**Subsea diamond wire saw: product brief**

**Who needs it and why**
- Well-control and decommissioning contractors must sever a riser or conductor in deep water, often in an emergency.
- We want an all-electric diamond wire saw with its own clamp. It hangs from a ship's umbilical, and an ROV steers it on to the pipe.

**The job**
- Steel pipe of 762 to 1,067 mm outside diameter, standing upright, lying level or anywhere between.
- Water depth to 3,000 m.
- 140 kW installed power.
- One cut through the largest pipe on one wire. Nobody can reach the saw meanwhile.
- Wire force, speed and wear shown on deck throughout.

**Handling**
- With the body level: at most 4.8 m long, 3.2 m wide and 3.8 m high, at any position of its moving parts.
- At most 5 t in air, ready to dive.
- Lifted by the umbilical, with swell doubling its weight.
- Able to touch down on deck while the line still holds it. A cradle carries it at rest.

**Must fit**
- Armoured umbilical, 100 mm in diameter, with three-phase 3 kV and optical fibres. The ship can supply any frequency up to 400 Hz.
- ROV grippers, which take 30 mm bars and pull up to 2 kN.
- ROV torque tool, ISO 13628-8 class 2.

**If power fails**
- The clamp stays shut until an ROV opens it.

**Volume and cost**
- Two a year.
- A premium product. A failed cut costs far more than the saw, so reliability comes before price. Tooling for single parts won't pay.

The designer's answer:

## What the pipe and the sea ask for

I count sizes from the tilt axis on the centre plane. Pipe of any size settles into a 120° seat. The near wall of the smallest then lies 1,399 mm ahead of the axis, and the far wall of the largest 2,490 mm. The wire must sweep past both.

- **Pressure:** 1,025 kg/m³ x 9.81 x 3,000 m = 30.2 MPa.
- **Lift:** I estimate 4.1 t with oil, so 2 x 4.1 x 9.81 = 80 kN.
- **Tilt:** about 2.9 t turns, with its centre of gravity up to 0.8 m ahead: 2,900 x 9.81 x 0.8 = 23 kNm, or 46 kNm in a doubled lift.

## Choices that shape the saw

| Question | Chosen | Alternative, and why it loses |
|---|---|---|
| Keeping 30 MPa out | Oil at sea pressure | Dry housings: a flat lid over a 404 mm motor needs 202 x √(1.24 x 30.2 / 200) = 87 mm of steel at 200 MPa. In oil, 19 mm of aluminium serves |
| Hanging the body | One side frame | Two frames: 2 x 1.58 = 3.16 m wide, against 3.2 m allowed, with a second large bearing to align |
| Driving the wire | Two 450 Nm motors | One of 900 Nm: at 145° of wrap and friction of 0.3, the tight strand needs 7.0 kN instead of 5.4 kN |
| Feeding the bow | Trapezoidal screw | Ball screw: with the nose down, only the brake would hold the 930 kg bow |
| Bow structure | Bolted aluminium plate | Steel plate of equal thickness weighs 2.9 times as much |
| Supply | 400 Hz | 50 Hz: the transformer needs eight times the iron section for the same turns and flux density |

## Holding the pipe

Two jaws press the pipe into the seat. Eight hardened, toothed plates stand in two rows 230 mm apart. Each 180 kN screw actuator has at least 299 mm of lever, so 54 kNm, and I rate the jaw at 48 kNm. On the largest pipe that gives 46 kN at the grip, 1.05 m from the pivot.

The largest pipe is the worst case. The jaws seat it with 2 x 46 x 0.52 = 48 kN. The wire can push at most 8 kN, 480 mm above the clamp's middle: 3.8 kNm, or 17 kN between the rows. Each row keeps (48 - 8) / 2 = 20 kN, so the wire's push doesn't tip the saw.

The actuators lock themselves. Each has a class 2 torque bucket for the ROV.

Cold and pressure shrink the jaws' plastic layers, for which I allow 0.7%: 805 x 0.007 = 5.6 mm at the sleeve farthest from the one that fixes them. A round hole gives way by only 0.2 mm, so the other sleeves stand in slots. The bow's plastic layers are cut the same way.

## Sweeping the wire through

The bow slides 1,390 mm on two 140 mm tubes. The wire starts 103 mm clear of the smallest pipe and ends 185 mm beyond the largest. That 185 mm is also all the bow the wire may have as the last steel parts: 2 x 4 kN x 0.182 = 1.5 kN of push. The controller must therefore ease the feed off there; its software isn't in the model yet.

The Tr50 x 8 screw needs 28,000 x 0.008 / (2π x 0.26) = 137 Nm for its rated 28 kN. The motor gives 36 Nm x 4 = 144 Nm. The bow's 9 kN and the wire's 8 kN leave a reserve.

## Keeping the wire moving and round

Five wheels carry the loop. The wire runs on a 480 mm circle, so 1,150 rpm gives 29 m/s. The two motors pull 2 x 450 / 0.24 = 3.75 kN. They sit directly on the rear wheels: an air gap of 340 x 65 mm needs 38 kPa of shear for 450 Nm.

The fifth wheel tensions the loop. Its axle is a load pin, which reads the wire ahead of the slide's friction. Resolvers give speed and a fork gauge gives wear.

A wire that doesn't turn wears flat. Two rollers skewed by 3° spin it tan 3° / (π x 0.011) = 1.5 turns a metre. One is sprung, to follow its tyre's wear.

Idler bearings carry 4.5 kN each: (29.6 / 4.5)³ million turns, or about 4,100 h.

## Tilting on one side

A slewing bearing joins frame and body. Its centre passes the hoses. Gearing of 350 x 4 = 1,400:1 at an efficiency of 0.78 asks 24,000 / 1,092 = 22 Nm of a 36 Nm motor. The 40 Nm brake holds 56 kNm, above the 46 kNm of a doubled lift. The worst of the ring's inner M16 screws sees about 30 kN then, against 65 kN of preload.

A depth switch on the spine closes two contacts 10 m down. Until then the brake gets no current and the tilt drive no enable. The brake alone wouldn't do: the motor's limit of 27 Nm and the load's 23,000 / 1,400 = 16 Nm would together drag its 40 Nm.

Welded structures aren't flat enough for this bearing. Both seats are therefore milled as loose plates and bolted down on steel-filled epoxy. The frame leans 24° inward, to bring the umbilical over the centre of gravity in water.

## Making two a year

Nothing justifies a mould or a die. Plates carry most of the shape, and jigs place their holes.

| Pieces | Material | Process |
|---|---|---|
| Frame, base, clamp and jaw plates | S355 | Laser, jig drilling, welding |
| Bearing seats | S355 | Laser or plasma; seat milled in one set-up |
| Beams, legs | S355 hollow section | Sawing, drilling |
| Tank shell, dome | S235 | Rolling, spinning |
| Bow plates | 5052-H32 | Laser or plasma, bolting |
| Layers between plates | HDPE | Routing |
| Yokes, wheel halves | 6061-T6 | Routing |
| Pods, drive housings | 6061-T6, anodised | Turning |
| Wire motor cups | 6061-T6 | Milling; too wide for a small lathe |
| Guide tubes | 316 | Sawing, grinding |
| Jaw pins | 42CrMo4, hard-chromed | Turning, grinding |
| Pinion | 16MnCr5 | Hobbing, case-hardening |
| Grip plates | 420 stainless | Milling, hardening |

I buy motor kits, gearboxes, actuators, lead screws, bearings, seals, inverters, transformer, compensators, connectors and wire.

## Power, oil and hoses

The umbilical's armour is cast into a resin cone, which lifts the saw. A transformer tank on the frame makes 690 V; its rectifier feeds the inverters. Five hoses pass the tilt bearing. Three go on to the bow by a rolling loop.

There are three separate oil fillings, each with a compensator, so no shaft seal lies between the sea and the electrics in tank and pods. Each pod has its connectors in one cap and is wired in the open.

## Building and servicing it

1. Weld the base; bolt in jaw bosses, pivot plate, tilt drive and slewing bearing.
2. Fit guides, yokes and feed, then the jaws.
3. Build up the bow; lower on its deck with motors and tensioner; stack the arms; thread and close the wire.
4. Hang the side frame on the bearing and close its foot.
5. Fill the oil circuits under vacuum and bleed them.

The wheels stand between plates, so a new wire is threaded in and closed with a swaged sleeve. That is slow, but it is deck work.

## Check against the brief

| Target | Verdict |
|---|---|
| 762 to 1,067 mm pipe | Met: jaws grip at -9.6° and 5.5°, within -11° to 20° |
| Upright to level | To be tested in water: joint range 12° up, 95° down. With the bow back, the hanging frame leans at most an estimated 9°, which leaves 3° at the upper end |
| 3,000 m | Met only in part by specification, and not yet by test: the electronics in tank and pods, the encoders of tilt and feed and the depth switch are bought for 310 bar. The orders for the other sensors, the jaw actuators, the tension and spin motors and the connectors name no pressure yet, and must ask for 310 bar too. The sea presses with 302 bar there, 2 bar too much for parts made for 300. Water also grows denser with depth: 1,040 kg/m³ all the way down would give 1,040 x 9.81 x 3,000 = 30.6 MPa, or 306 bar, and the oil stands 0.3 bar above the sea. Every unit, the controller board included, still has to pass a pressure test at 310 bar; that may cost more |
| 140 kW | Not shown yet: 125 kW at the shafts and about 14 kW of losses make 139 kW with every motor at full power. The losses are estimates and must be measured; if they are higher, jaws and tilt (10 kW) must be locked out during the cut |
| One wire a cut | To be tested |
| Force, speed, wear on deck | Met as far as the fibre, which carries the signals of load pin, resolvers and fork gauge. The deck display has still to be specified |
| 4.8 x 3.2 x 3.8 m | Met: 4.30 x 2.84 x 3.43 m, bow forward |
| 5 t | Met by estimate: 4.0 t dry, 4.1 t with oil. My own budget of 3.5 t is overrun |
| Doubled lift | To be tested: the bearing's screws and the tilt brake hold by calculation, but the resin cone and the welds need a proof lift |
| Touching down | Open: a hard landing dents the shoes. The load and landing speed that their 6 mm walls bear, on one foot too, must be worked out, and the walls thickened if need be. The cradle is yet to be drawn |
| Umbilical, 3 kV, fibres | Met: 102 mm bore, 3.3 kV connector of 50 A for 31 A, two optical contacts |
| 30 mm bars, 2 kN | Met: even if one leg takes it all, 2,000 N x 175 mm / 2,651 mm³ = 132 MPa, and the handles' 316 stainless yields at about 205 MPa |
| Clamp without power, torque tool | Met: self-locking, with a class 2 bucket on each actuator |
| Cost | Not costed |

**Weak spots still open:**
- The feed has no ROV override. If power fails in mid-cut, an ROV can open the jaws, but the wire stays in the kerf and must be cut. The feed drive needs a torque bucket and a brake release, unless the buyer agrees to lose the wire; I haven't his answer.
- The tilt's 24 kNm rating barely exceeds its 23 kNm load in air. Swell can double that load and could let the nose sink on to the deck crew, so the depth switch keeps the tilt brake shut until the saw is 10 m down. Tilt tests therefore have to wait for the dive, and the body must be levelled before it comes up past 10 m. The buyer has still to say whether he can work like that; if not, the tilt needs a stronger drive.

design.py (build123d, millimetres) builds the pieces and their assembly, and ends with product, the parts list, where each made piece names the folder of its shop programs. Its other words: bodies: what moves as one, the first standing still; joins: how the copies of a body hold; joints: a tree, each at 0 in the pose drawn; stops: copies that meet at the end of a range; loops: pins that close a linkage; couples: gears, screws, belts and cables; springs: their two ends; cables: drawn only; order: each copy with the way it comes from, and how far; show: about six seconds of the product at work; stands: false if it is held, hung or bolted down; mounted: what a wall, door or bench holds; yearly: how many are made in a year; spec: the ratings, loads, sizes and flows of such a product; drives: what moves each axis; tools: tool points with their payload. Part 1 of 6:

FILE: design.py
"""All-electric subsea diamond wire saw for 762 to 1,067 mm pipe, with its clamp built in.

Sizes count from the tilt axis on the centre plane: x from the jaws to the feed motor, y away from
the side frame, z up. Outlines of paired plates are those of the +y side. In an outline a third
number rounds that corner, or bevels it if negative.
"""
from math import acos, atan2, cos, degrees, pi, radians, sin, tan

from build123d import *


AXIS_HEIGHT = 970  # over the soles of the legs
PLATE, THICK, THIN, SHEET = 20, 25, 10, 4  # stock thicknesses
SHEET_RADIUS = 5
PITCH = {3: 0.5, 6: 1, 8: 1.25, 10: 1.5, 12: 1.75, 16: 2, 20: 1.5, 32: 1.5}  # M20 and M32 are fine, for connectors
CLEAR = {3: 3.4, 6: 6.6, 8: 9, 10: 11, 12: 13.5, 16: 17.5}
CORD, GLAND_DEPTH, GLAND_WIDTH, GLAND_START = 4, 3.2, 4.8, 4  # O-ring cord and its groove
SPIGOT_PLAY, CUT_PLAY, GLUE_PLAY, SLIP, ROOT_GAP = 0.08, 0.4, 0.06, 0.04, 0.2
PORT, POWER_PORT = 20, 32  # threads for connectors
BLEED = (8, 10, 13, 5)  # a bleed screw's thread, shank, flats and head
SPOTFACES = {BLEED[0]: (22, 1), PORT: (34, 2), POWER_PORT: (52, 3)}  # the flats that their seals lie on
NIPPLE, OIL_HOSE, OIL_HOLE = (8, 8, 12, 22), 8, 2.5  # a hose nipple's thread, shank, flats and reach
SLEEVE, SLEEVE_WALL, LOCK_WASHER = 25, 3.5, (17, 25.4, 3.2)
SHRINK, K5, M7, N7, H7 = 0.045, 0.007, 0.012, 0.025, 0.02  # interference of hubs, of journals, of still and turning seats; play of a sliding seat

# Side frame
FRAME_WIDTH, FRAME_DEPTH, LEAN = 530, 300, 24
INSIDE = FRAME_WIDTH / 2 - PLATE
FOOT_FRONT, FOOT_BACK, FOOT_BOTTOM, FOOT_TOP, KNEE = -1575, -1170, -150, 300, 450
COLUMN, COLUMN_BACK = 1870, (780, 1530)  # along the lean, from the knee
BACK_KNEE = 690  # the back edge rises straight so far, to let the tilted bow pass
EAR = [(-230, 1880, 80), (-155, 2040, 150), (-170, 2170, 90), (-600, 2215, 200)]
WEB_THICK, WEB_DEPTH, WEB_SPAN = 8, 280, (660, 1820)
WEB_WINDOW = (400, 150, 850)  # width, height and station of the hoses' way to the inverters
FLOOR_Z, FOOT_LOBE, FOOT_BORE, HOSE_NOTCH = -145, 255, 360, (60, 120)
COVER_SCREWS_X, LID_D, LID_HOLE, LID_CIRCLE, COVER_BLEND = (-190, 0, 190), 175, 120, 150, 5
GUARD_SPAN, GUARD_FLANGE, GUARD_SCREWS, GUARD_SCREW_DEPTH = (1270, COLUMN), 55, (1320, 1570, 1820), 35
GUARD_WINDOW = [(54, 1725, 10), (54, 1415, 165), (235, 1415, 10), (235, 1725, 10)]
GUARD_NOTCH = [(-175, 1265), (0, 1430, 75), (175, 1265)]
HANDLE_BAR, HANDLE_SPAN, HANDLE_REACH, HANDLE_BEND = 30, 290, 175, 60
HANDLE_FOOT, HANDLE_SCREWS = (46, 104), 72
UPPER_HANDLE, LOWER_HANDLE = (1580, 115), (-1375, 15)
HEAD_Y, HEAD_Z, HEAD_GAP = -410, 2105, 260  # over the centre of gravity in water
HEAD_CHEEK = [(0, 2360), (INSIDE, 2155), (INSIDE, 2025), (190, 2025), (0, 2170)]
SHACKLE_HOLE, SHACKLE_Z = 36, 2280
EARTH_STUD, FOOT_STUD, BASE_STUDS, BOW_STUD, LUG = (-170, 16), (150, -1225), [(-25, -450), (35, -445)], (890, -330), (16, 2, 30)
SOCKET_D, SOCKET_HEIGHT, SOCKET_FLANGE, SOCKET_CIRCLE, SOCKET_BORE = 160, 325, 230, 196, 102
UMBILICAL, UMBILICAL_LENGTH = 100, 1600
ARMOUR_CONE, CORE_WAY = (132, 120), 50
TERMINATION, TERMINATION_NECK, TERMINATION_PORTS, TERMINATION_DROP = (144, 140), 66, {4: POWER_PORT, -46: PORT}, 60

# Transformer tank
TANK_Y, TANK_D, TANK_SHELL, TANK_FLANGE, TANK_MOUTH, TANK_CIRCLE = -1350, 390, 825, 440, 366, 418
DOME_HEIGHT, DOME_RADIUS, DOME_HOLE, EYE_BOSS = 125, 115, 40, (64, 16)
TANK_SEAT, TANK_RIM, TANK_SEAL, BONDED_SEAL = 24.5, 19.5, 385, (20.7, 28, 1.5)  # base and flange as ground, and the O-ring between
TANK_MOUNT, CORE_CIRCLE, TANK_WAY = 240, 300, 160
TANK_PORTS = {(-45, 0): POWER_PORT, (45, 0): POWER_PORT, (0, -52): PORT, (0, 52): PORT}
CORE_LIMB, CORE_COIL, CORE_YOKE, CORE_FOOT, CORE_HEIGHT = (80, 180), (152, 400), (270, 45), (150, 345), 575
RECTIFIER, RECTIFIER_SCREWS = (250, 190, 220), (100, 216)
RESISTOR, MONITOR, END_UNIT_Z, END_UNIT_SCREWS = (150, 120, 36), (110, 120, 36), 90, 140  # on the rectifier's ends

# Pods for the electronics
POD_D, POD_BORE, POD_TUBE, POD_CIRCLE, POD_X, POD_DEPTH = 200, 164, 470, 183, 112, 165
POD_STEP, POD_SEAT = 1, 30  # a tube's ends are bored out for the seals
POD_CAP, POD_SPIGOT, POD_PORTS = 25, 18, {(-54, 4): PORT, (54, 4): PORT, (-22, 42): PORT, (22, 42): PORT}
SERVO_CAP_PORTS = {(-50, 0): POWER_PORT, (50, 0): POWER_PORT, (0, 50): POWER_PORT, (-45, 46): PORT, (45, 46): PORT}
SERVO_POD, CONTROL_POD, INVERTER_POD = 920, 1345, 1500  # where each tube starts along the lean
POD_CLAMPS = {SERVO_POD: (1040, 1230), CONTROL_POD: (1600, 1770), INVERTER_POD: (1550, 1710)}
CLAMP_RIM, CLAMP_SCREWS, CLAMP_BAND, CLAMP_EAR, CLAMP_SLIT = 31, 18, 15, 45, 2  # the first three count from the tube
CHASSIS_WIDTH, CHASSIS_LENGTH, CHASSIS_DROP, CHASSIS_FOOT = 116, 425, 54, 38
CHASSIS_SCREWS = [(-28, -26), (28, -26)]
SERVO_UNITS, CONTROL_UNITS = {"Servo drive": [130, 320]}, {"Power supply": [130], "Multiplexer": [395]}
UNIT_SIZES = {"Servo drive": (100, 85, 180), "Power supply": (100, 70, 150), "Multiplexer": (100, 35, 45)}
UNIT_SCREWS, BOARD_HOLE, BOARD_RADIUS = 70, 3.2, 3
BOARD_PLUGS = {"supply": (-38, 20), "brakes": (-38, -16), "servo": (0, -38), "inverters": (38, -18), "topside": (38, 20), "tank": (12, 40)}
BOARD, BOARD_THICK, BOARD_HOLES, BOARD_STATION, STANDOFF = (100, 100), 1.6, (90, 90), 312, (4.2, 12)
# The electrics' compensator: 7 litres are 214 of stroke in its 204 bore, which leaves 146 for the piston and the closed spring
RESERVOIR, RESERVOIR_BARREL, RESERVOIR_RODS, RESERVOIR_AT, RESERVOIR_SCREWS = (222, 400, 20), 214, 224, (131, 1435), (70, 160)

# The inverters' pod, behind the web: its lower cap is their cold plate
DRUM_D, DRUM_BORE, DRUM_TUBE, DRUM_CIRCLE, DRUM_DEPTH, DRUM_SCREWS = 344, 310, 240, 327, 472, 8
DRUM_PORTS = {(-35, 120): POWER_PORT, (35, 120): POWER_PORT, (0, -122): POWER_PORT, (-58, -114): PORT, (58, -114): PORT}
INVERTER, INVERTER_BODY, INVERTER_X, INVERTER_SCREWS = (110, 190, 200), 156, 57, (80, 174)

# Tilt joint
TILT_RANGE = [-95, 12]  # hanging free, the frame leans 9 degrees when the body is level
# Root and flank of the hardened teeth bear 420 and 1,190 MPa at the rated 24 kNm (they endure 860 and 1,500 on the pinion, 700 and 1,200 on the ring),
# and 800 and 1,640 in a lift at 2 g with the bow forward (46 kNm; the ring's teeth yield at 1,750 and 1,900)
MODULE, RING_TEETH, PINION_TEETH, PINION_SHIFT, BACKLASH = 6, 96, 24, 0.5, 0.3
ROOT_FILLET = [(0, 0.26), (0.08, 0.1), (0.3, 0)]  # as the hob leaves it, in modules
PINION_X = -MODULE * ((RING_TEETH + PINION_TEETH) / 2 + PINION_SHIFT)
SLEW_HEIGHT, SLEW_STEP, SLEW_RACE, SLEW_BORE, SLEW_CIRCLES, SLEW_BOLTS = 90, 10, 390, 260, (320, 450), 24
# Both seats are milled as loose plates, with a register for their ring, and bolted to the weldments on a bed of steel-filled epoxy
SEAT_STOCK, REGISTER, PILOT_PLAY, PROUD = 30, 3, 0.1, 2
GEAR_FACE, FOOT_INSIDE = FOOT_BACK + PLATE - REGISTER, FOOT_BACK - THICK
PIVOT_FRONT = GEAR_FACE + SLEW_HEIGHT + SLEW_STEP
PIVOT_BACK = PIVOT_FRONT + SEAT_STOCK - REGISTER
FLANGE_BACK, PIVOT_FLANGE, PIVOT_SCREWS = PIVOT_BACK + THICK, [(110, 215, 15), (185, 150, 30)], (300, 300)
PINION_WIDTH, HOSE_BORE = 88, 170
PIVOT_HUB = [(230, 90, 60), (120, 230, 80), (-150, 230, 80), (-530, 140, 120), (-530, -140, 120), (-200, -230, 60), (170, -230, 60)]
SECTOR_FRONT, SECTOR_INNER, SECTOR_OUTER, SECTOR_WIDTH, SECTOR_SPAN = -1070, 460, 570, 120, (-118, 14)
SPOKES = [(-112, 70), (-50, 150), (6, 110)]  # angle, width
SECTOR_PIN, SECTOR_PIN_CIRCLE, SECTOR_PINS = 24, 1030, range(-112, 9, 24)

# Base
BEAM, BEAM_WALL = 200, 10
BASE_FRONT, BASE_REAR = -1120, 1200
GUSSET, GUSSET_X = [(FLANGE_BACK, 0), (-640, 0), (-640, 20), (FLANGE_BACK + 30, 200), (FLANGE_BACK, 200)], 70
GUIDE_Y, GUIDE_Z, GUIDE_D, GUIDE_WALL, GUIDE_CIRCLE = 330, 130, 140, 10, 84
PLUG_D, PLUG_FLANGE, PLUG_SPIGOT, FLOOD_HOLE = 128, 20, 15, 22  # the seam lies below the running face
GUIDE_SHIM = 2  # peeled to suit the gap between the welded bulkheads
REAR_BULKHEAD = [(0, 372), (110, 372, 40), (220, 225, 40), (420, 225, 50), (420, 35, 50), (125, -60, 40), (125, -220, 15), (0, -220)]
FRONT_BULKHEAD = [(0, 298), (60, 298, 25), (130, 225, 40), (420, 225, 50), (560, 80, 20), (560, -180), (125, -180), (125, -220, 15), (0, -220)]
TRAY_SPAN, TRAY_Y, TRAY_WIDTH, TRAY_HEIGHT, TRAY_ARMS = (240, 1245), -500, 160, 65, (400, 1100)
TRAY_ARM, TRAY_SCREWS = (40, 30), 100
HOSE, THIN_HOSE, HOSE_PITCH, HOSE_LEVELS, GUIDES_X = 20, 14, 36, (-21, 285), (440, 880)  # the loop to the bow
HOSE_GUIDE, HOSE_GATE, GUIDE_CAP, FEED_WAY = (140, 110), (108, 30, 8), (8, 124), (40, 30)
HOSE_Z, HOSE_LANE, HOSE_CLAMP_LENGTH, HOSE_CLAMP_Y, HOSE_CLAMP_SCREWS = 18, 25, 30, -622, 144  # five hoses through the tilt joint
HARNESS_Z, HARNESS_CLAMPS_Y, HARNESS_SCREWS = -85, (-370, -260), 96  # three pass under the carriage, on the outrigger's side
COMPENSATOR_X, COMPENSATOR_PLATE, COMPENSATOR_SCREWS = 937, (140, 300), (80, 260)
ANODE, ANODES_X = (200, 60, 35), (-900, -670, 600, 850)
JUNCTION, JUNCTION_X, JUNCTION_SCREWS, INCLINOMETER_X, INCLINOMETER_SCREWS, EAR_THICK = (140, 140, 70), -140, 170, -330, 90, 6
DEPTH_SWITCH, DEPTH_SWITCH_AT, DEPTH_SWITCH_SCREWS = (36, 50), (-560, 50), 60

# Feed
FEED_RANGE = [-250, 1140]
SCREW_Z, SCREW_D, SCREW_LEAD, SCREW_JOURNAL, SCREW_KEY = 240, 50, 8, 30, 8
NUT_D, NUT_FLANGE, NUT_CIRCLE = 75, (120, 20), 98
YOKES_X, YOKE_THICK, YOKE_SCREWS_Y = (170, 670), 50, (90, 240, 390)
YOKE = [(0, 315), (435, 315, 10), (435, 25, 105), (240, 25, 90), (170, 165, 40), (0, 165)]
BUSH_D, BUSH_FLANGE, BUSH_CIRCLE, BUSH_PLAY, STOP_D, STOP_SCREW, STOP_NECK = 160, (210, 10), 192, 0.8, 176, 16, (168, 90)
SHOULDER, SHOULDER_ENDS = (8, 10.1), {8: ((6, 11), (13, 5.5), 4), 10: ((8, 13), (16, 7), 5)}  # ISO 7379: thread, head and key
THRUST_D, THRUST_LENGTH, THRUST_SEAT, THRUST_OIL = 130, 115, 75, 89
THRUST_BEARING, LOCK_NUT, SCREW_SEAL = (40, 80, 30.2), (58, 11), (50, 70, 10)
LIMIT_SWITCH, LIMIT_Y, LIMIT_SCREWS, OVERRUN = (24, 161), -30, 50, 10
TAIL_BUSH, TAIL_BUSH_CIRCLE = (44, 84, 12), 64

# Feed and tilt drives, along their axis from the mounting face
FEED_RATIO, TILT_RATIO = 4, 350
GEARBOX_D, GEARBOX_LENGTH, GEARBOX_FLANGE, GEARBOX_SPIGOT, GEARBOX_NOSE, GEARBOX_CIRCLE = 190, 140, 244, 110, 13, 220
TILT_STAGES, TILT_CASE, TILT_FLANGE, TILT_NOSE, TILT_CIRCLE = 160, 270, 325, (150, 32), 298  # the tilt's gearbox is so much longer
FEED_COLLAR, TILT_COLLAR, OUTPUT_END = 60, 100, 80
SPLINES, OUTPUT_D, SPLINE_D, SPLINE_WIDTH, SPLINE_RADIUS = 10, 72, 82, 12, 0.5  # ISO 14
CAN_D, CAN_BORE, CAN_FLOOR, CAN_STEP, CAN_END, CAN_SPIGOT = 200, 160, 158, 186, 270, (150, 13)  # the spigot's seal lies outside the screws
CAN_CIRCLE, CAP_CIRCLE, CAP_FLOOR, CAP_END, SHIELD_SPIGOT, SHIELD_FLANGE = 120, 180, 338, 350, 13, 6
BRAKE, BRAKE_HUB, BRAKE_CIRCLE = (128, 32), (22, 56), 110
ENCODER, ENCODER_FLANGE, MOTOR_BEARING, MOTOR_WAVE = (20, 70, 14), 3, (25, 52, 15), (44, 51, 2)
SERVO_STATOR, SERVO_ROTOR, INPUT_D, INPUT_KEY = (104, 70), (40, 102, 60), 20, (6, 6, 25, 3.5)
LONG_STATOR, LONG_ROTOR = (112, 85), (40, 110, 75)  # the tilt's motor, which carries the body's weight
TILT_STACK = LONG_ROTOR[2] - SERVO_ROTOR[2]  # its can and shaft are so much longer
LEAD_RADIUS, LEAD_SLOT = 69, 12  # the leads of brake and encoder pass behind the stator, and the air on the other side

# Clamp
JAW_RANGE = [-11, 20]  # it grips 762 mm pipe at -9.6 and 1,067 at 5.5; open, the mouth is 1,440
JAW_PIVOT, JAW_TAIL, ANCHOR, ACTUATOR_Z = (-1150, 700), (-785, 770), (-290, 185), -120
JAW_BOTTOM, JAW_LAYERS, JAW_GAP = -210, 7, 40
TIE_ROD_END, PACK_PLAY = 25, 0.5
JAW_HEIGHT = JAW_LAYERS * PLATE + (JAW_LAYERS - 1) * JAW_GAP
JAW_RIM = [(-2465, 320), (-2440, 550, 60), (-1895, 900, 60), (-1060, 900, 120), (-975, 850)]
JAW_TAIL_EDGE = [(-715, 850, 20), (-715, 635, 60), (-1000, 580, 100)]
JAW_INNER = [(-1250, 570, 150), (-1640, 520, 200), (-1985, 550, 80), (-2330, 291, 15), (-2468, 291, 10)]
JAW_WINDOWS = [[(-2320, 480), (-2255, 425), (-2195, 470), (-2250, 530)],
               [(-1925, 605), (-1755, 590), (-1755, 770), (-1860, 770)],
               [(-1705, 590), (-1490, 605), (-1490, 770), (-1705, 770)]]
JAW_BOLTS = [(-2400, 522), (-2150, 683), (-1880, 855), (-1470, 855), (-1075, 855)]
SLAT_WIDTH, JAW_RECESS, BUMPER, BUMPER_BORE, BUMPER_AT = 85, 15, 60, 26, (-2345, 365)
JAW_INFILL = [(-1300, 810), (-1320, 600, 40), (-1640, 560, 150), (-1985, 600, 80), (-2270, 395, 20), (-2400, 440)]
JAW_CHEEK = [(-960, 0), (-720, 0), (-720, 225, 10), (-830, 225, 80), (-960, 60)]
TIP_PLATE, TIP_AT, CHEEK_Y = 90, (-2455, 301), 835
JAW_GRIP, JAW_GRIP_ANGLE, CARRIER = (-2162, 386), 53, 250
SEAT_APEX, SEAT_ANGLE, SEAT_REACH, SEAT_PLATE = -1340, 30, 260, 220
GRIP, GRIP_ROWS, GRIP_SCREWS, GRIP_PITCH, GRIP_TOOTH, GRIP_SINK = (180, 90), 230, (135, 45), 15, 7, 16
CLAMP_LEVELS = (-180, 40)
CLAMP_PLATE = [(-1400, 470, 60), (-1250, 795, 95), (-1055, 795, 95), (-1055, 590, 20), (BASE_FRONT - THICK, 590), (BASE_FRONT - THICK, 0)]
PIN_D, PIN_PLAY, KEEPER = 70, 0.12, (90, 8)
BOSS_D, BOSS_BORE, BOSS_FLANGE, BOSS_CIRCLE = 130, 74, (180, 12), 156
JAW_BUSH, JAW_BUSH_FLANGE, JAW_BUSH_PLAY, END_FLOAT = (80, 50), (110, 5), 0.2, 0.5
EYE, LUG_WIDTH, LUG_TOP, ANCHOR_PAD = (110, 70), 150, 70, (260, 160)
# The actuators lie aslant and close to their stroke + 497; 183 of rod stay in the barrel; their lever is 299 or more on any pipe
ACTUATOR_D, ACTUATOR_SPAN, ROD_D, ROD_LENGTH, ROD_RANGE, ACTUATOR_MOTOR, ACTUATOR_GEAR = 170, (90, 550), 70, 470, [-99, 71], (110, 260, 138), 60
BUCKET, BUCKET_DROP, BUCKET_SQUARE = (154, 170, 110), 215, 17.5  # ROV torque tool, ISO 13628-8 class 2
LEG_AT, LEG, LEG_WALL, LEG_BOTTOM, SHOE, SHOE_HOLE = (-1265, 200), 100, 6, -860, (130, 110, 215), 40
LEG_GUSSET = [(-1215, -180), (-1120, -180), (-985, -340, 40), (-1100, -840, 20), (-1215, -840)]
LEG_GUSSET_HOLES = [(-1125, -600), (-1150, -730)]

# Bow
BED_Z, BED_THICK, STACK_Z, ARM_LAYERS, ARM_GAP, ARM_RECESS = 315, 40, 528, 4, 25, 20
BED_TOP, DECK_Z = BED_Z + BED_THICK, STACK_Z - PLATE
STACK = ARM_LAYERS * PLATE + (ARM_LAYERS - 1) * ARM_GAP
BOW_TOP = STACK_Z + STACK
THROAT_X, THROAT_WIDTH, BED_REAR = 80, 960, 780
ARM_RIM = [(-1350, 905, 30), (-1440, 970, 60), (-1440, 1130, 60), (-1340, 1185, 100), (-850, 1245, 100), (-745, 1125, 100),
           (-450, 1090, 400), (250, 1045, 800), (520, 960, 500), (740, 820)]
ARM_WALL = [(-20, 600), (-620, 875), (-850, 935), (-1100, 950)]
ARM_BAND, MOTOR_ROOM = [(700, 745), (560, 790), (190, 790, 40), (150, 490, 15)], 452
ARM_WINDOWS = [[(-1395, 1045), (-1215, 1060), (-1185, 1155), (-1330, 1140), (-1395, 1105)],
               [(-1170, 980), (-1100, 992), (-850, 977), (-795, 962), (-795, 1115), (-870, 1198), (-1140, 1165)],
               [(-715, 942), (-610, 915), (-465, 850), (-465, 1050), (-715, 1078)],
               [(-385, 812), (-130, 695), (-130, 1028), (-385, 1045)],
               [(-85, 680), (-30, 655), (85, 850), (85, 1015), (-85, 1028)]]
WALL_SCREWS = [(0, 0.25), (1, 0.5), (3, 0.5)]  # which run of the wall, and how far along it
LONG_POSTS, SHORT_POSTS, POST_D = [(-755, 1040), (-425, 900)], [(115, 650), (400, 945), (590, 868)], 50
SPACER_DATUM, SPACER_STRAIN, SPACER_VENT = SHORT_POSTS[1], 0.007, 11  # an arm spacer's fixed hole, every plastic layer's room to shrink and swell, an arm spacer's flood holes
BED_WINDOWS = [((560, 620), 260), ((410, 190), 240), ((-130, 820), 130), ((-590, 985), 110), ((-980, 1085), 150)]
DECK = [(THROAT_X, 0), (THROAT_X, 720, 30), (350, 985, 50), (440, 975, 50), (615, 897, 50), (835, 795, 40), (1045, 200, 200), (1055, 0)]
DECK_SLOT, DECK_WAYS, DECK_WAY_D, GROMMET = 70, [(815, -385), (230, 520), (230, -520)], 110, (100, 122, 3)
TAIL_RIM, TAIL_WIDTH, TAIL_LAYERS = [(835, 730), (1062, 200, 300), (1080, 0, 500)], 90, 3
TAIL_BOLTS, TAIL_SCREWS, TAIL_FOOT_D = [(835, 615), (1000, 200)], [(915, 420), (1027, 70)], 40
CORNER_POST, CORNER_POST_AT = 80, (787, 778)
COVER = [(THROAT_X, 0), (THROAT_X, 330, 200), (-20, 620, 40), (130, 860, 40), (480, 850, 200), (700, 770, 60), (832, 722, 60), (1056, 198, 300), (1073, 0)]
COVER_SCREWS, THROAT_SCREWS_Y = [(160, 825), (450, 820)], (110, 300)
COVER_SLOTS, COVER_SLOT, ARM_SLOTS, ARM_SLOT = [(330, 812), (150, 735)], (80, 22), [(150, 965), (240, 945)], (50, 22)
COVER_RIM, RIM_THICK = [(40, 455, 10), (150, 490, 40), (200, 700, 40), (400, 715, 400), (640, 670, 15)], 8  # the inner edge of a raised band

# Wire and wheels
WIRE_Z, WIRE_D, WIRE_CORE, BEAD, BEAD_PITCH, WIRE_RADIUS = 460, 11, 8.5, 7, 22.7, 240
FRONT_WHEEL, REAR_WHEEL, TENSION_X = (-1300, 1000), (560, 580), 410
WHEEL_D, WHEEL_HOLE, WHEEL_HOLE_CIRCLE, LINER, LINER_SQUEEZE, LINER_STRETCH = 510, 90, 300, (430, 492, 24), 3, 10
HUB_D, HUB_FLANGE, HUB_CIRCLE, HUB_SPAN = 90, 156, 124, (426, 486)
# An idler's two bearings stand evenly about the wire: 4.5 kN each, 4,100 h at 1,150 rpm
IDLER_BEARING, IDLER_SEAL, IDLER_SPAN, IDLER_HUB = (30, 72, 19), (38, 72, 10), (WIRE_Z - 23, WIRE_Z + 23), (WIRE_Z - 40, WIRE_Z + 40)
AXLE_SHOULDER, AXLE_WASHER, AXLE_SEAL, FOOT_NIPPLE_Z, LAND_SPIGOT = 38, 22, (12.7, 18, 1.5), 18, 4
JOURNAL_END = IDLER_SPAN[0] + LAND_SPIGOT + 1
DECK_RESERVOIR, DECK_RESERVOIR_BARREL, DECK_RESERVOIR_AT, DECK_RESERVOIR_SCREWS = (146, 330, 15), 140, (280, -250), 240

# Wire motors, by height on the bow
CUP_D, CUP_BORE, CUP_FLOOR, CUP_STEP, CUP_TOP, CUP_SPIGOT, CUP_CIRCLE = 436, 404, 540, 574, 655, (130, 34), 420
CUP_LEDGE, CUP_PLAY, CUP_FLAT, CUP_NIPPLE_ANGLE = 8, 0.12, 586, -35  # the connector's flat rises so far
LID_THICK, LID_SPIGOT, LID_ROOF, LID_BOSS, LID_RECESS, LID_WAY = 16, 13, 652, (130, 606), (150, 650), (7, 70)
HATCH_D, HATCH_THICK, HATCH_CIRCLE = 180, 6, 166
WIRE_STATOR, WINDING, WIRE_ROTOR = (340, 65), (344, 374, 8), (308, 338)  # 450 Nm are 38 kPa of shear in this air gap
ROTOR_HUB, ROTOR_COLLAR, ROTOR_WINDOW, ROTOR_WINDOW_CIRCLE = (60, 30), 66, 76, 190
SHAFT_BEARING, TOP_BEARING, TOP_WAVE, RESOLVER = (55, 100, 21), (40, 90, 23), (80, 89, 2), (30, 90, 18)
SHAFT_SEAL, SEAL_LIP, SHAFT_END, SHAFT_KEY, HUB_KEYWAY = (55, 80, 20), (64, 3), 45, (14, 9, 50, 5.5), 3.8
MAGNET_PLAY, SEAL_PRESS, SEAL_PLAY = 0.12, 0.1, 0.06

# Tensioner, spin rollers and wear gauge
TENSION_RANGE = [-60, 240]  # forward it takes up 110 mm of wire, aft it pays out 400
SLIDE_THICK, SLIDE_Z, SLIDE_TOP, RAIL_Y, RAIL_D = 50, 580, 615, 115, 30
SLIDE = [(0, SLIDE_TOP), (145, SLIDE_TOP, 12), (145, 545, 12), (45, 545, 12), (30, STACK_Z), (0, STACK_Z)]
RAIL_SLEEVE, SLEEVE_TAILS, RAIL_BUSH = (33, 44, 50), (130, 70), (38, 30, 43, 3)  # the guide is twice as long as the wire lies below it
TENSION_Y, TENSION_SCREW, TENSION_LEAD, TENSION_NUT, TENSION_NUT_FLANGE, TENSION_NUT_CIRCLE = 50, 20, 4, 30, 62, 46
LOAD_PIN_HEAD, LOAD_PIN_SCREWS = (48, 100, 8), (-35, -62)
END_PLATE, END_PLATE_SCREWS, TENSION_MOTOR, TENSION_MOTOR_CIRCLE = (290, 105), (80, 125), (90, 160), 76
TENSION_OUTPUT, TENSION_KEY, TENSION_FLANGE, TENSION_BUSH = (14, 30, 3, 41), 5, 8, (26, 29, 4)
SPIN_X, GAUGE_X, SKEW, ROLLER, PINCH = 150, -260, 3, (80, 20), 0.3  # the skew gives the wire 1.5 turns a metre
ROLLER_HUB, ROLLER_WEB, SPIN_FLAT = 50, 4, 1
SPIN_MOTOR, SPIN_SHAFT, SPIN_SCREWS, SPIN_BRACKET, SPIN_FEET = (60, 75), 12, [(-18, -55), (18, -55)], (110, 75, 15), 76
SPIN_ARM, SPIN_PIVOT, SPIN_OPEN, PIVOT_SCREW, PIVOT_BUSH = (-75, 60, 77.8), -60, 6, (10, 80), (12, 12, 18, 1)
SPRING, SPRING_FREE, SPRING_COILS, SPRING_AT, SPRING_POCKETS = (1.6, 16, 37.5), 52, 8, (45, -65), (17, 5, 20)  # 60 N on the wire
SPRING_POST, SPRING_POST_SCREWS = (40, 30, 55), 22
GAUGE, GAUGE_SCREWS, BOW_JUNCTION = (70, 60, 135), 44, (230, 290)


# Sketches and holes

def outline(points):
    """A face through the points, with its corners rounded or bevelled."""
    turn = sum(a[0] * b[1] - a[1] * b[0] for a, b in zip(points, points[1:] + points[:1]))
    with BuildSketch() as sketch:
        Polygon(*[p[:2] for p in (points if turn > 0 else points[::-1])], align=None)
        for x, y, size in (p for p in points if len(p) == 3):
            corner = sketch.vertices().sort_by_distance((x, y, 0))[0]
            fillet(corner, size) if size > 0 else chamfer(corner, -size)
    return sketch.sketch


def section(points):
    """A half section (radius, height), to revolve about Z."""
    return Plane.XZ * outline(points)


def ring(bore, outside, start, end, bevel=0):
    edge = (-bevel,) if bevel else ()
    inner = edge if bore else ()
    return section([(bore / 2, start, *inner), (outside / 2, start, *edge), (outside / 2, end, *edge), (bore / 2, end, *inner)])


def gland(d, start, way):
    """The corners of an O-ring groove in a spigot."""
    end = start + way * GLAND_WIDTH
    return [(d / 2, start), (d / 2 - GLAND_DEPTH, start), (d / 2 - GLAND_DEPTH, end), (d / 2, end)]


def both(half, axis=1):
    """The whole of an outline or pattern from its half; axis is the coordinate that changes sign."""
    other = [tuple(-v if k == axis else v for k, v in enumerate(p)) for p in half[::-1] if p[axis]]
    return list(half) + other


def rounded(points, radius):
    return [(*p, radius) for p in points]


def beside(path, gap):
    """The path moved to its left."""
    ways = [(Vector(*b[:2]) - Vector(*a[:2])).normalized() for a, b in zip(path, path[1:])]
    moved = []
    for p, a, b in zip(path, ways[:1] + ways, ways + ways[-1:]):
        shift = Vector(-a.Y - b.Y, a.X + b.X) * (gap / (1 + a.dot(b)))
        moved.append((p[0] + shift.X, p[1] + shift.Y, *p[2:]))
    return moved


def folded(path):
    """The section of a bent sheet that lies to the left of the path."""
    near, far = list(path), beside(path, SHEET)
    for k, (a, b, c) in enumerate(zip(path, path[1:], path[2:]), 1):
        left = (b[0] - a[0]) * (c[1] - b[1]) > (b[1] - a[1]) * (c[0] - b[0])
        near[k] = (*near[k], SHEET_RADIUS + SHEET * left)
        far[k] = (*far[k], SHEET_RADIUS + SHEET * (not left))
    return outline(near + far[::-1])


def polar(radius, angle):
    return radius * cos(radians(angle)), radius * sin(radians(angle))


def circle(d, count, start=0):
    return [polar(d / 2, start + 360 * k / count) for k in range(count)]


def corners(width, height):
    return [(x * width / 2, y * height / 2) for x in (-1, 1) for y in (-1, 1)]


def arc_band(inner, outer, span):
    with BuildSketch() as sketch:
        with BuildLine():
            edges = [CenterArc((0, 0), radius, span[0], span[1] - span[0]) for radius in (inner, outer)]
            for end in (0, 1):
                Line(edges[0] @ end, edges[1] @ end)
        make_face()
    return sketch.sketch


def hollow(width, height, wall):
    with BuildSketch() as sketch:
        RectangleRounded(width, height, 2 * wall)
        RectangleRounded(width - 2 * wall, height - 2 * wall, wall, mode=Mode.SUBTRACT)
    return sketch.sketch


def gear(teeth, phase=0, shift=0):
    """Involute teeth of 20 degrees; one points along the phase angle."""
    pitch = MODULE * teeth / 2
    base, root, tip = pitch * cos(radians(20)), pitch + (shift - 1.25) * MODULE, pitch + (shift + 1) * MODULE
    thickness, start = MODULE * (pi / 2 + 2 * shift * tan(radians(20))) - BACKLASH, root + ROOT_FILLET[-1][0] * MODULE
    roll = lambda r: tan(acos(base / r)) - acos(base / r)
    half = lambda r: degrees(thickness / 2 / pitch + roll(pitch) - roll(r))
    radii = [start + (tip - start) * (k / 4) ** 1.5 for k in range(5)]
    foot = [(root + up * MODULE, half(start) + degrees(out * MODULE / root)) for up, out in ROOT_FILLET]
    with BuildSketch() as sketch:
        with BuildLine():
            for k in range(teeth):
                middle, step = phase + 360 * k / teeth, 360 / teeth
                for side in (-1, 1):
                    Spline(*[polar(r, middle + side * half(r)) for r in radii])
                    ThreePointArc(*[polar(r, middle + side * angle) for r, angle in foot])
                RadiusArc(polar(tip, middle - half(tip)), polar(tip, middle + half(tip)), -tip)
                RadiusArc(polar(root, middle + foot[0][1]), polar(root, middle + step - foot[0][1]), -root)
        make_face()
    return sketch.sketch


def facing(origin, normal, x_dir=None):
    """A place on a face; its z points out of the material."""
    return Location(Plane(origin, x_dir=x_dir, z_dir=normal))


def on(place, spots, height=0):
    return [place * Pos(x, y, height) for x, y in spots]


def above(spots, height):
    return on(Pos(), spots, height)


def below(spots, height=0):
    return [Pos(x, y, height) * Rot(180, 0, 0) for x, y in spots]


def holes(d, spots):
    """Holes along Z through all."""
    with Locations(*spots):
        Hole(d / 2, depth=1000)


def bores(d, places, depth):
    """Holes from a face, through one wall or to a flat floor."""
    with Locations(*places):
        Cylinder(d / 2, depth, align=(Align.CENTER, Align.CENTER, Align.MAX), mode=Mode.SUBTRACT)


def tapped(size, places, depth):
    """Blind threads: the tap drill goes three pitches deeper and ends in its point."""
    core, floor = (size - PITCH[size]) / 2, depth + 3 * PITCH[size]
    with BuildPart(mode=Mode.PRIVATE) as tool:
        revolve(section([(0, 0), (size / 2, 0), (size / 2, -depth), (core, -depth), (core, -floor), (0, -floor - core / tan(radians(59)))]), Axis.Z)
    with Locations(*places):
        add(tool.part, mode=Mode.SUBTRACT)


def sleeve_holes(bolts, datum, thick):
    """One sleeve locates a plastic layer. The others stand in slots, since cold and pressure shrink it."""
    holes(SLEEVE + CUT_PLAY, [datum])
    with BuildSketch(mode=Mode.PRIVATE) as slots:
        for spot in (bolt for bolt in bolts if bolt != datum):
            way = Vector(*spot) - Vector(*datum)
            with Locations(spot):
                SlotCenterToCenter(round(2 * SPACER_STRAIN * way.length), SLEEVE + CUT_PLAY, rotation=degrees(atan2(way.Y, way.X)))
    extrude(slots.sketch, thick, mode=Mode.SUBTRACT)


def port(place, size=PORT, wall=28):
    """The thread for a connector or bleed screw, with its spotface."""
    d, depth = SPOTFACES[size]
    bores(d, [place * Pos(0, 0, depth)], depth)
    bores(size, [place], wall)


def leaning(along, depth):
    """(y, z) of a point of the leaning column."""
    return FOOT_FRONT + along * sin(radians(LEAN)) + depth * cos(radians(LEAN)), KNEE + along * cos(radians(LEAN)) - depth * sin(radians(LEAN))


# Places that several pieces share

UP, DOWN, FORE, AFT, NEAR, FAR = (0, 0, 1), (0, 0, -1), (-1, 0, 0), (1, 0, 0), (0, -1, 0), (0, 1, 0)
STANDING = (Align.CENTER, Align.CENTER, Align.MIN)
FLIP = Rot(180, 0, 0)
COLUMN_FACE = facing((0, FOOT_FRONT, KNEE), (0, -cos(radians(LEAN)), sin(radians(LEAN))), AFT)
HANDLE_PLACES = [Pos(*leaning(*UPPER_HANDLE)) * Rot(0, 0, 90 - LEAN), Pos(*LOWER_HANDLE)]  # on a side plate
HANDLE_HOLES = corners(HANDLE_SPAN, HANDLE_SCREWS)
GUARD_PATH = [(FRAME_WIDTH / 2, -GUARD_FLANGE), (FRAME_WIDTH / 2, SHEET_RADIUS), (-FRAME_WIDTH / 2, SHEET_RADIUS), (-FRAME_WIDTH / 2, -GUARD_FLANGE)][::-1]
FOOT_SCREWS = [(x, z) for x in COVER_SCREWS_X for z in (FLOOR_Z + PLATE / 2, FOOT_TOP - THICK / 2)]
CHASSIS_PATH = [(0, CHASSIS_FOOT - CHASSIS_DROP), (0, -CHASSIS_DROP), (CHASSIS_LENGTH, -CHASSIS_DROP)]
UNIT_STATIONS = sorted({s for units in (SERVO_UNITS, CONTROL_UNITS) for stations in units.values() for s in stations})
SLEW_INNER, SLEW_OUTER = (circle(d, SLEW_BOLTS, 180 / SLEW_BOLTS) for d in SLEW_CIRCLES)
SLEW_OUTER = [(x, z) for x, z in SLEW_OUTER if abs(z - FLOOR_Z - PLATE / 2) > PLATE]  # the foot's floor stands in the way of two
TILT_SCREWS, BRAKE_SCREWS = circle(TILT_CIRCLE, 18), circle(BRAKE_CIRCLE, 3, 90)
GEAR_SEAT_SCREWS, BOSS_SCREWS = circle((FOOT_BORE + SLEW_RACE) / 2, 4), circle(BOSS_CIRCLE, 4, 45)
PIVOT_CLAMPS = both([(100, 200), (-230, 160)])  # hold the pivot plate while it is milled
GRIP_PLACES = both([(0, GRIP_ROWS / 2)])
GRIP_HOLES = [(x, y + row) for _, row in GRIP_PLACES for x, y in corners(*GRIP_SCREWS)]
INVERTER_PLACES, TERMINATION_SCREWS = both([(INVERTER_X, 0)], 0), circle(SOCKET_CIRCLE, 6, 30)
RESERVOIR_HOLES = [(x, RESERVOIR[1] / 2 + 20 + z) for x, z in corners(*RESERVOIR_SCREWS)]
LIMITS_X = (YOKES_X[0] - YOKE_THICK / 2 - FEED_RANGE[1] + OVERRUN, YOKES_X[1] + YOKE_THICK / 2 - FEED_RANGE[0] - OVERRUN)
LIMIT_HOLES = both([(LIMIT_SCREWS / 2, 0)], 0)
GEARBOX_SCREWS, GUIDE_SCREWS = circle(GEARBOX_CIRCLE, 12, 15), circle(GUIDE_CIRCLE, 4, 45)
BUSH_SCREWS, CUP_SCREWS, TENSION_MOTOR_SCREWS = circle(BUSH_CIRCLE, 3, 90), circle(CUP_CIRCLE, 8, 22.5), circle(TENSION_MOTOR_CIRCLE, 4, 45)
TRAY_PATH = [(-TRAY_WIDTH / 2, TRAY_HEIGHT), (-TRAY_WIDTH / 2, 0), (TRAY_WIDTH / 2, 0), (TRAY_WIDTH / 2, TRAY_HEIGHT)]
WALL_PATH = ARM_WALL + [(-1320, 910.4)]
SEAT_FACE = Pos(SEAT_APEX, 0) * Rot(0, 0, 90 + SEAT_ANGLE)  # x runs out along the V, y into the pipe
SLIDE_FRONT = TENSION_X - SLIDE_THICK / 2
RAIL_FRONT, TENSION_STROKE = SLIDE_FRONT - SLEEVE_TAILS[0] + TENSION_RANGE[0], TENSION_RANGE[1] - TENSION_RANGE[0]
RAIL_LENGTH = SLIDE_THICK + sum(SLEEVE_TAILS) + TENSION_STROKE
END_PLATES_X = (RAIL_FRONT - PLATE, RAIL_FRONT + RAIL_LENGTH)
ROLLER_OFFSET = (ROLLER[0] + WIRE_D) / 2 - PINCH
WHEELS = [(FRONT_WHEEL[0], -FRONT_WHEEL[1]), (REAR_WHEEL[0], -REAR_WHEEL[1]), (TENSION_X, 0), REAR_WHEEL, FRONT_WHEEL]
WRAPS = [1, 1, -1, 1, 1]  # the wire goes round the tension wheel the other way


def wire_run(k):
    """Where the wire leaves wheel k and where it meets the next."""
    n = (k + 1) % len(WHEELS)
    a, b = Vector(*WHEELS[k]), Vector(*WHEELS[n])
    side = degrees(atan2((b - a).Y, (b - a).X) - acos((WRAPS[k] - WRAPS[n]) * WIRE_RADIUS / (b - a).length))
    return a + Vector(*polar(WRAPS[k] * WIRE_RADIUS, side)), b + Vector(*polar(WRAPS[n] * WIRE_RADIUS, side))


def on_wire(x):
    """A place on the far return run, with its x along the wire."""
    rear, front = wire_run(3)
    spot = front + (rear - front) * ((x - front.X) / (rear.X - front.X))
    return facing((spot.X, spot.Y, WIRE_Z), UP, rear - front)


def wall_screws(height):
    """Places on an arm's inner edge, facing the throat."""
    for run, part in WALL_SCREWS:
        a, b = Vector(*WALL_PATH[run]), Vector(*WALL_PATH[run + 1])
        yield facing(a + (b - a) * part + Vector(0, 0, height), (a.Y - b.Y, b.X - a.X, 0))


def spots(places):
    return [(p.position.X, p.position.Y) for p in places]


def motor_place(side):
    """Its connector looks inboard."""
    return Pos(REAR_WHEEL[0], side * REAR_WHEEL[1]) * Rot(0, 0, 180 + 90 * side)


SPIN_PLACES = [on_wire(SPIN_X) * Rot(0, 0, turn) for turn in (0, 180)]
SPIN_BACK = ROLLER_OFFSET + SPIN_MOTOR[0] / 2  # where a spin motor lies on its bracket or arm
SPRING_START = SPIN_BACK + PLATE - SPRING_POCKETS[1]
ARM_PIVOT = SPIN_PLACES[1] * Pos(SPIN_PIVOT, SPIN_BACK + PLATE / 2, BED_TOP - WIRE_Z)
POST_PLACE = SPIN_PLACES[1] * Pos(SPRING_AT[0], SPRING_START + SPRING[2] - SPRING_POCKETS[2] + SPRING_POST[1] / 2, BED_TOP - WIRE_Z)
POST_HOLES = both([(SPRING_POST_SCREWS / 2, 0)], 0)
SPIN_HOLES = spots(on(SPIN_PLACES[0], both([(SPIN_FEET / 2, SPIN_BACK + SPIN_BRACKET[2] / 2)], 0)) + on(POST_PLACE, POST_HOLES))
GAUGE_HOLES = spots(on(on_wire(GAUGE_X), both([(GAUGE_SCREWS / 2, 0)], 0)))
ARM_BOLTS = LONG_POSTS + SHORT_POSTS + [FRONT_WHEEL]
YOKE_SCREWS = [(x, y) for x in YOKES_X for y in YOKE_SCREWS_Y]
THROAT_SCREWS = both([(THROAT_X + PLATE / 2, y) for y in THROAT_SCREWS_Y])
END_PLATE_HOLES = both([(x + PLATE / 2, y) for x in END_PLATES_X for y in END_PLATE_SCREWS])
HOSE_GUIDE_HOLES = [[(x + PLATE / 2, TRAY_Y + side * HOSE_GUIDE[1] / 2) for side in (-1, 1)] for x in GUIDES_X]
HOSE_CLAMP_HOLES = both([(HOSE_CLAMP_SCREWS / 2, HOSE_CLAMP_Y)], 0)
HARNESS_HOLES, JUNCTION_HOLES = both([(HARNESS_SCREWS / 2, 0)], 0), both([(JUNCTION_SCREWS / 2, 0)], 0)
DECK_RESERVOIR_HOLES = both([(DECK_RESERVOIR_SCREWS / 2, 0)], 0)
INCLINOMETER_HOLES = both([(INCLINOMETER_SCREWS / 2, 0)], 0)
DEPTH_SWITCH_HOLES = both([(DEPTH_SWITCH_SCREWS / 2, 0)], 0)


# Side frame

def make_frame_side():
    with BuildPart() as side:
        extrude(outline([(FOOT_FRONT, FOOT_BOTTOM, 10), (FOOT_BACK - PROUD, FOOT_BOTTOM), (FOOT_BACK - PROUD, BACK_KNEE, 300),
                         *[(*leaning(along, FRAME_DEPTH), 200) for along in COLUMN_BACK], *EAR, (*leaning(COLUMN, 0), 20), (FOOT_FRONT, KNEE, 700)]), PLATE)
        holes(8, [spot for place in HANDLE_PLACES for spot in spots(on(place, HANDLE_HOLES))])
        holes(8, [leaning(along, GUARD_SCREW_DEPTH) for along in GUARD_SCREWS])
    return side.part


def make_frame_web():
    with BuildPart() as web:
        extrude(outline([(-INSIDE, WEB_SPAN[0]), (INSIDE, WEB_SPAN[0]), (INSIDE, WEB_SPAN[1]), (-INSIDE, WEB_SPAN[1])]), WEB_THICK)
        with BuildSketch():
            with Locations((0, WEB_WINDOW[2])):
                RectangleRounded(*WEB_WINDOW[:2], 40)
        extrude(amount=WEB_THICK, mode=Mode.SUBTRACT)
        holes(CLEAR[8], spots(on(Pos(*RESERVOIR_AT), RESERVOIR_HOLES)))
    return web.part


def make_foot_back():
    with BuildPart() as back:
        with BuildSketch():
            Circle(FOOT_LOBE)
            Rectangle(2 * INSIDE, 4 * FOOT_LOBE, mode=Mode.INTERSECT)
            with Locations((0, FOOT_BOTTOM)):
                Rectangle(2 * INSIDE, FOOT_TOP - THICK - FOOT_BOTTOM, align=(Align.CENTER, Align.MIN))
        extrude(amount=THICK)
        holes(FOOT_BORE, [(0, 0)])
        holes(CLEAR[16], SLEW_OUTER)
        holes(CLEAR[6], GEAR_SEAT_SCREWS)
    return back.part


def make_gear_seat():
    """Z = 0 is the top of the spigot that centres the slewing gear. Four screws hold it while its bed sets."""
    with BuildPart() as seat:
        revolve(ring(FOOT_BORE, 2 * INSIDE, 0, PLATE), Axis.Z)
        revolve(ring(SLEW_RACE + 0.2 - PILOT_PLAY, 4 * INSIDE, 0, REGISTER), Axis.Z, mode=Mode.SUBTRACT)
        holes(CLEAR[16], SLEW_OUTER)
        holes(6, GEAR_SEAT_SCREWS)
    return seat.part


def make_foot_top():
    front, (width, depth) = FOOT_FRONT + THIN, HOSE_NOTCH
    with BuildPart() as top:
        extrude(outline(both([(INSIDE, front), (INSIDE, FOOT_BACK - depth), (INSIDE - width, FOOT_BACK - depth, 15),
                              (INSIDE - width, FOOT_BACK - PROUD)], 0)), THICK)
        holes(TANK_WAY, [(0, TANK_Y)])
        holes(CLEAR[10], [(x, TANK_Y + y) for x, y in circle(TANK_MOUNT, 4, 45)])
        tapped(8, [facing((x, front, THICK / 2), NEAR) for x in COVER_SCREWS_X], 18)
    return top.part


def make_foot_floor():
    front, back = FOOT_FRONT + THIN, FOOT_INSIDE
    with BuildPart() as floor:
        extrude(outline(both([(INSIDE, front), (INSIDE, back)], 0)), PLATE)
        holes(TANK_MOUNT + 40, [(0, TANK_Y - 5)])  # drains, and passes the driver for the tank's screws
        holes(8, [FOOT_STUD])
        tapped(8, [facing((x, front, PLATE / 2), NEAR) for x in COVER_SCREWS_X], 18)
    return floor.part


def make_foot_cover(blend=COVER_BLEND):
    with BuildPart() as cover:
        extrude(outline(both([(INSIDE - 1, FOOT_BOTTOM, 5), (INSIDE - 1, FOOT_TOP)], 0)), THIN)
        if blend:
            fillet(cover.edges().group_by(Axis.Y)[-1].sort_by(Axis.Z)[-1], blend)
        holes(LID_HOLE, [(0, 0)])
        holes(CLEAR[8], FOOT_SCREWS)
        holes(6, circle(LID_CIRCLE, 4, 45))
    return cover.part


def make_foot_lid():
    with BuildPart() as lid:
        Cylinder(LID_D / 2, SHEET, align=STANDING)
        holes(CLEAR[6], circle(LID_CIRCLE, 4, 45))
    return lid.part


def make_head_cheek():
    apex, *rest, arch = HEAD_CHEEK
    with BuildPart() as cheek:
        extrude(outline(both([(*apex, 120), *rest, (*arch, 90)], 0)), PLATE)
        holes(SHACKLE_HOLE, [(0, SHACKLE_Z)])
    return cheek.part


def make_head_plate():
    with BuildPart() as plate:
        Box(2 * INSIDE, HEAD_GAP, THICK, align=STANDING)
        holes(CORE_WAY + 20, [(0, 0)])
        holes(16, circle(SOCKET_CIRCLE, 6))
        holes(10, TERMINATION_SCREWS)
        holes(8, [EARTH_STUD])
    return plate.part


def make_earth_lug():
    width, thick, reach = LUG
    with BuildPart() as lug:
        Cylinder(width / 2, thick, align=STANDING)
        Box(reach, 10, thick, align=(Align.MIN, Align.CENTER, Align.MIN))
        with Locations((reach - 7, 0, 4.5)):
            Cylinder(4.5, 14, rotation=(0, 90, 0))
        holes(8.4, [(0, 0)])
    return lug.part


def make_umbilical_socket():
    (wide, neck), mouth = ARMOUR_CONE, SOCKET_BORE / 2
    with BuildPart() as socket:
        revolve(section([(wide / 2, 0), (SOCKET_FLANGE / 2, 0, -1), (SOCKET_FLANGE / 2, THICK, -1), (SOCKET_D / 2, THICK, 4), (SOCKET_D / 2, SOCKET_HEIGHT, -4),
                         (mouth, SOCKET_HEIGHT, -4), (mouth, neck)]), Axis.Z)
        holes(CLEAR[16], circle(SOCKET_CIRCLE, 6))
    return socket.part

def make_armour_cone():
    """The umbilical's armour wires, splayed and cast in resin: the saw hangs on this cone."""
    wide, neck = ARMOUR_CONE
    with BuildPart() as cone:
        revolve(section([(CORE_WAY / 2, 0), (wide / 2, 0), (SOCKET_BORE / 2, neck), (CORE_WAY / 2, neck)]), Axis.Z)
    return cone.part


TERMINATION_PLUGS = {size: facing((x, -TERMINATION[0] / 2, -TERMINATION_DROP), NEAR) for x, size in TERMINATION_PORTS.items()}


def make_termination_box():
    """Its gland seals on the umbilical's core, under the armour cone; Z = 0 lies against the head plate."""
    side, height = TERMINATION
    with BuildPart() as box:
        with BuildSketch():
            RectangleRounded(side, side, 8)
        extrude(amount=-height)
        revolve(ring(0, SOCKET_FLANGE, -THIN, 0), Axis.Z)
        Cylinder(TERMINATION_NECK / 2, THICK - 1, align=STANDING)
        holes(CLEAR[10], TERMINATION_SCREWS)
        for size, place in TERMINATION_PLUGS.items():
            bores(size, [place], 18)
    return box.part


def make_guard():
    """Z runs down the column from the guard's top."""
    front = Plane((0, 0, COLUMN), x_dir=(1, 0, 0), z_dir=FAR)
    with BuildPart() as guard:
        extrude(folded(GUARD_PATH), GUARD_SPAN[1] - GUARD_SPAN[0])
        for cut in (GUARD_WINDOW, [(-x, *rest) for x, *rest in GUARD_WINDOW], GUARD_NOTCH):
            extrude(front * outline(cut), 3 * SHEET, mode=Mode.SUBTRACT)
        bores(CLEAR[8], [facing((FRAME_WIDTH, -GUARD_SCREW_DEPTH, COLUMN - along), AFT) for along in GUARD_SCREWS], 2 * FRAME_WIDTH)
    return guard.part


def make_handle():
    x = HANDLE_SPAN / 2
    with BuildPart() as handle:
        with BuildLine():
            FilletPolyline((-x, 0, 0), (-x, 0, HANDLE_REACH), (x, 0, HANDLE_REACH), (x, 0, 0), radius=HANDLE_BEND)
        with BuildSketch(Plane((-x, 0, 0))):
            Circle(HANDLE_BAR / 2)
        sweep()
    return handle.part


def make_handle_foot():
    with BuildPart() as foot:
        with BuildSketch():
            RectangleRounded(*HANDLE_FOOT, 14)
        extrude(amount=THIN)
        holes(CLEAR[8], both([(0, HANDLE_SCREWS / 2)]))
    return foot.part


# Transformer tank

TANK_PLUGS = [Pos(x, y, SPOTFACES[size][1]) * FLIP for (x, y), size in TANK_PORTS.items()]


def make_tank_base():
    with BuildPart() as base:
        Cylinder(TANK_FLANGE / 2, TANK_SEAT, align=STANDING)
        revolve(ring(TANK_SEAL - GLAND_WIDTH, TANK_SEAL + GLAND_WIDTH, TANK_SEAT - GLAND_DEPTH, TANK_SEAT), Axis.Z, mode=Mode.SUBTRACT)
        holes(8, circle(TANK_CIRCLE, 12, 15))
        for place, size in zip(TANK_PLUGS, TANK_PORTS.values()):
            port(place, size)
        tapped(10, below(circle(TANK_MOUNT, 4, 45)), 14)
        tapped(10, above(circle(CORE_CIRCLE, 3, 90) + [(0, 0)], TANK_SEAT), 14)
    return base.part


def make_tank_flange():
    with BuildPart() as flange:
        revolve(ring(TANK_MOUTH, TANK_FLANGE, 0, TANK_RIM), Axis.Z)
        holes(CLEAR[8], circle(TANK_CIRCLE, 12, 15))
    return flange.part


def make_tank_shell():
    with BuildPart() as shell:
        revolve(ring(TANK_D - 2 * SHEET, TANK_D, 0, TANK_SHELL), Axis.Z)
    return shell.part


def make_tank_dome():
    r = TANK_D / 2
    with BuildPart() as dome:
        revolve(section([(DOME_HOLE / 2, 0), (r, 0, DOME_RADIUS), (r, DOME_HEIGHT), (r - SHEET, DOME_HEIGHT), (r - SHEET, SHEET, DOME_RADIUS - SHEET),
                         (DOME_HOLE / 2, SHEET)]), Axis.Z)
    return dome.part


def make_eye_boss():
    (d, height), spigot = EYE_BOSS, (DOME_HOLE - CUT_PLAY) / 2
    with BuildPart() as boss:
        revolve(section([(0, -16), (spigot, -16, -1), (spigot, 0), (d / 2, 0), (d / 2, height, -2), (0, height)]), Axis.Z)
        holes(20, [(0, 0)])
    return boss.part


def make_eye_bolt():
    """DIN 580 M20 x 1.5."""
    with BuildPart() as eye:
        revolve(section([(0, -30), (10, -30), (10, 0), (20, 0), (20, 5), (10, 13), (0, 13)]), Axis.Z)
        with Locations((0, 0, 35)):
            Torus(28, 8, rotation=(90, 0, 0))
    return eye.part


def make_transformer():
    """At 400 Hz and 1 T, limbs of 45 cm2 and windows of 76 x 400 carry 160 kVA at 3 A/mm2."""
    (limb, limb_circle), (coil, window), (yoke, thick) = CORE_LIMB, CORE_COIL, CORE_YOKE
    limbs, coil_foot = circle(limb_circle, 3, 30), CORE_HEIGHT - thick - THIN - window
    with BuildPart() as core:
        revolve(ring(*CORE_FOOT, 0, THIN), Axis.Z)
        with Locations(*above(limbs, THIN)):
            Cylinder(limb / 2, CORE_HEIGHT - 2 * THIN, align=STANDING)
        with Locations(*above(limbs, coil_foot)):
            Cylinder(coil / 2, window, align=STANDING)
        with Locations((0, 0, coil_foot - 5 - thick), (0, 0, CORE_HEIGHT - thick)):
            Cylinder(yoke / 2, thick, align=STANDING)
        bores(CLEAR[10], above(circle(CORE_CIRCLE, 3, 90), THIN), THIN)
        bores(8, above(corners(*RECTIFIER_SCREWS), CORE_HEIGHT), 18)
    return core.part


RECTIFIER_ENDS = [facing((side * RECTIFIER[0] / 2, 0, END_UNIT_Z), (side, 0, 0), UP) for side in (1, -1)]
END_UNIT_HOLES = both([(END_UNIT_SCREWS / 2, 0)], 0)
END_UNIT_MOUNTS = [spot for end in RECTIFIER_ENDS for spot in on(end, END_UNIT_HOLES)]


def make_rectifier():
    """It stands on the transformer, and gives its heat to the tank's oil through the fins on its top."""
    length, width, height = RECTIFIER
    with BuildPart() as rectifier:
        Box(length, width, height, align=STANDING)
        Box(RECTIFIER_SCREWS[0] + 24, RECTIFIER_SCREWS[1] + 24, EAR_THICK, align=STANDING)
        with Locations((0, 0, height - 45)), GridLocations(12, 0, 20, 1):
            Box(8, width, 45, align=STANDING, mode=Mode.SUBTRACT)
        holes(CLEAR[8], corners(*RECTIFIER_SCREWS))
        bores(6, END_UNIT_MOUNTS, 18)
    return rectifier.part


def make_end_unit(width, height, depth):
    """The brake resistor or the insulation monitor; X is up."""
    with BuildPart() as case:
        Box(height, width, depth, align=STANDING)
        chamfer(case.edges().filter_by(Axis.X).group_by(Axis.Z)[-1], 6)
        Box(END_UNIT_SCREWS + 20, 30, EAR_THICK, align=STANDING)
        holes(CLEAR[6], END_UNIT_HOLES)
    return case.part


def make_water_probe():
    with BuildPart() as probe:
        revolve(ring(0, 10, -10, 0), Axis.Z)
        with BuildSketch():
            RegularPolygon(8.5, 6, major_radius=False)
        extrude(amount=20)
    return probe.part


# Pods

def make_tube(d, bore, length, screws):
    with BuildPart() as tube:
        end = [(bore / 2 - POD_STEP, POD_SEAT), (bore / 2, POD_SEAT), (bore / 2, 0, -1.5), (d / 2, 0, -1.5)]
        revolve(section(end + [(r, length - z, *edge) for r, z, *edge in end[::-1]]), Axis.Z)
        tapped(8, above(screws, length) + below(screws), 18)
    return tube.part


POD_SCREWS, DRUM_BOLTS = circle(POD_CIRCLE, 6), circle(DRUM_CIRCLE, DRUM_SCREWS, 180 / DRUM_SCREWS)


def make_pod_tube():
    return make_tube(POD_D, POD_BORE, POD_TUBE, POD_SCREWS)


def make_inverter_tube():
    return make_tube(DRUM_D, DRUM_BORE, DRUM_TUBE, DRUM_BOLTS)


def make_cap(outside, bore, screws, ports, mounts=()):
    """Ports go through, as {spot: thread}; mounts are blind threads in the inner face."""
    d = bore - SPIGOT_PLAY
    with BuildPart() as cap:
        revolve(section([(0, -POD_CAP), (outside / 2, -POD_CAP, -2), (outside / 2, 0, -0.5), (d / 2, 0), *gland(d, GLAND_START, 1),
                         (d / 2, POD_SPIGOT, -1), (0, POD_SPIGOT)]), Axis.Z)
        holes(CLEAR[8], screws)
        for spot, size in ports.items():
            holes(size, [spot])
        if mounts:
            tapped(6, above(mounts, POD_SPIGOT), 14)
    return cap.part


def bleed_spot(bore):
    """The highest point of a leaning pod."""
    return 0, bore / 2 - 12


def make_pod_cap():
    """It carries the chassis and every connector, so that a pod is wired in the open."""
    return make_cap(POD_D, POD_BORE, POD_SCREWS, POD_PORTS, CHASSIS_SCREWS)


def make_servo_cap():
    """The base's motors, its 24 V circuits and the bow each have a large connector of their own."""
    return make_cap(POD_D, POD_BORE, POD_SCREWS, SERVO_CAP_PORTS, CHASSIS_SCREWS)


def make_pod_lid():
    return make_cap(POD_D, POD_BORE, POD_SCREWS, {bleed_spot(POD_BORE): BLEED[0]})


def make_cold_plate():
    """Both inverters lie on its inner face, on thermal paste, and the sea on its outer one."""
    return make_cap(DRUM_D, DRUM_BORE, DRUM_BOLTS, DRUM_PORTS, [(x + u, v) for x, _ in INVERTER_PLACES for u, v in corners(*INVERTER_SCREWS)])


def make_inverter_lid():
    return make_cap(DRUM_D, DRUM_BORE, DRUM_BOLTS, {bleed_spot(DRUM_BORE): BLEED[0]})
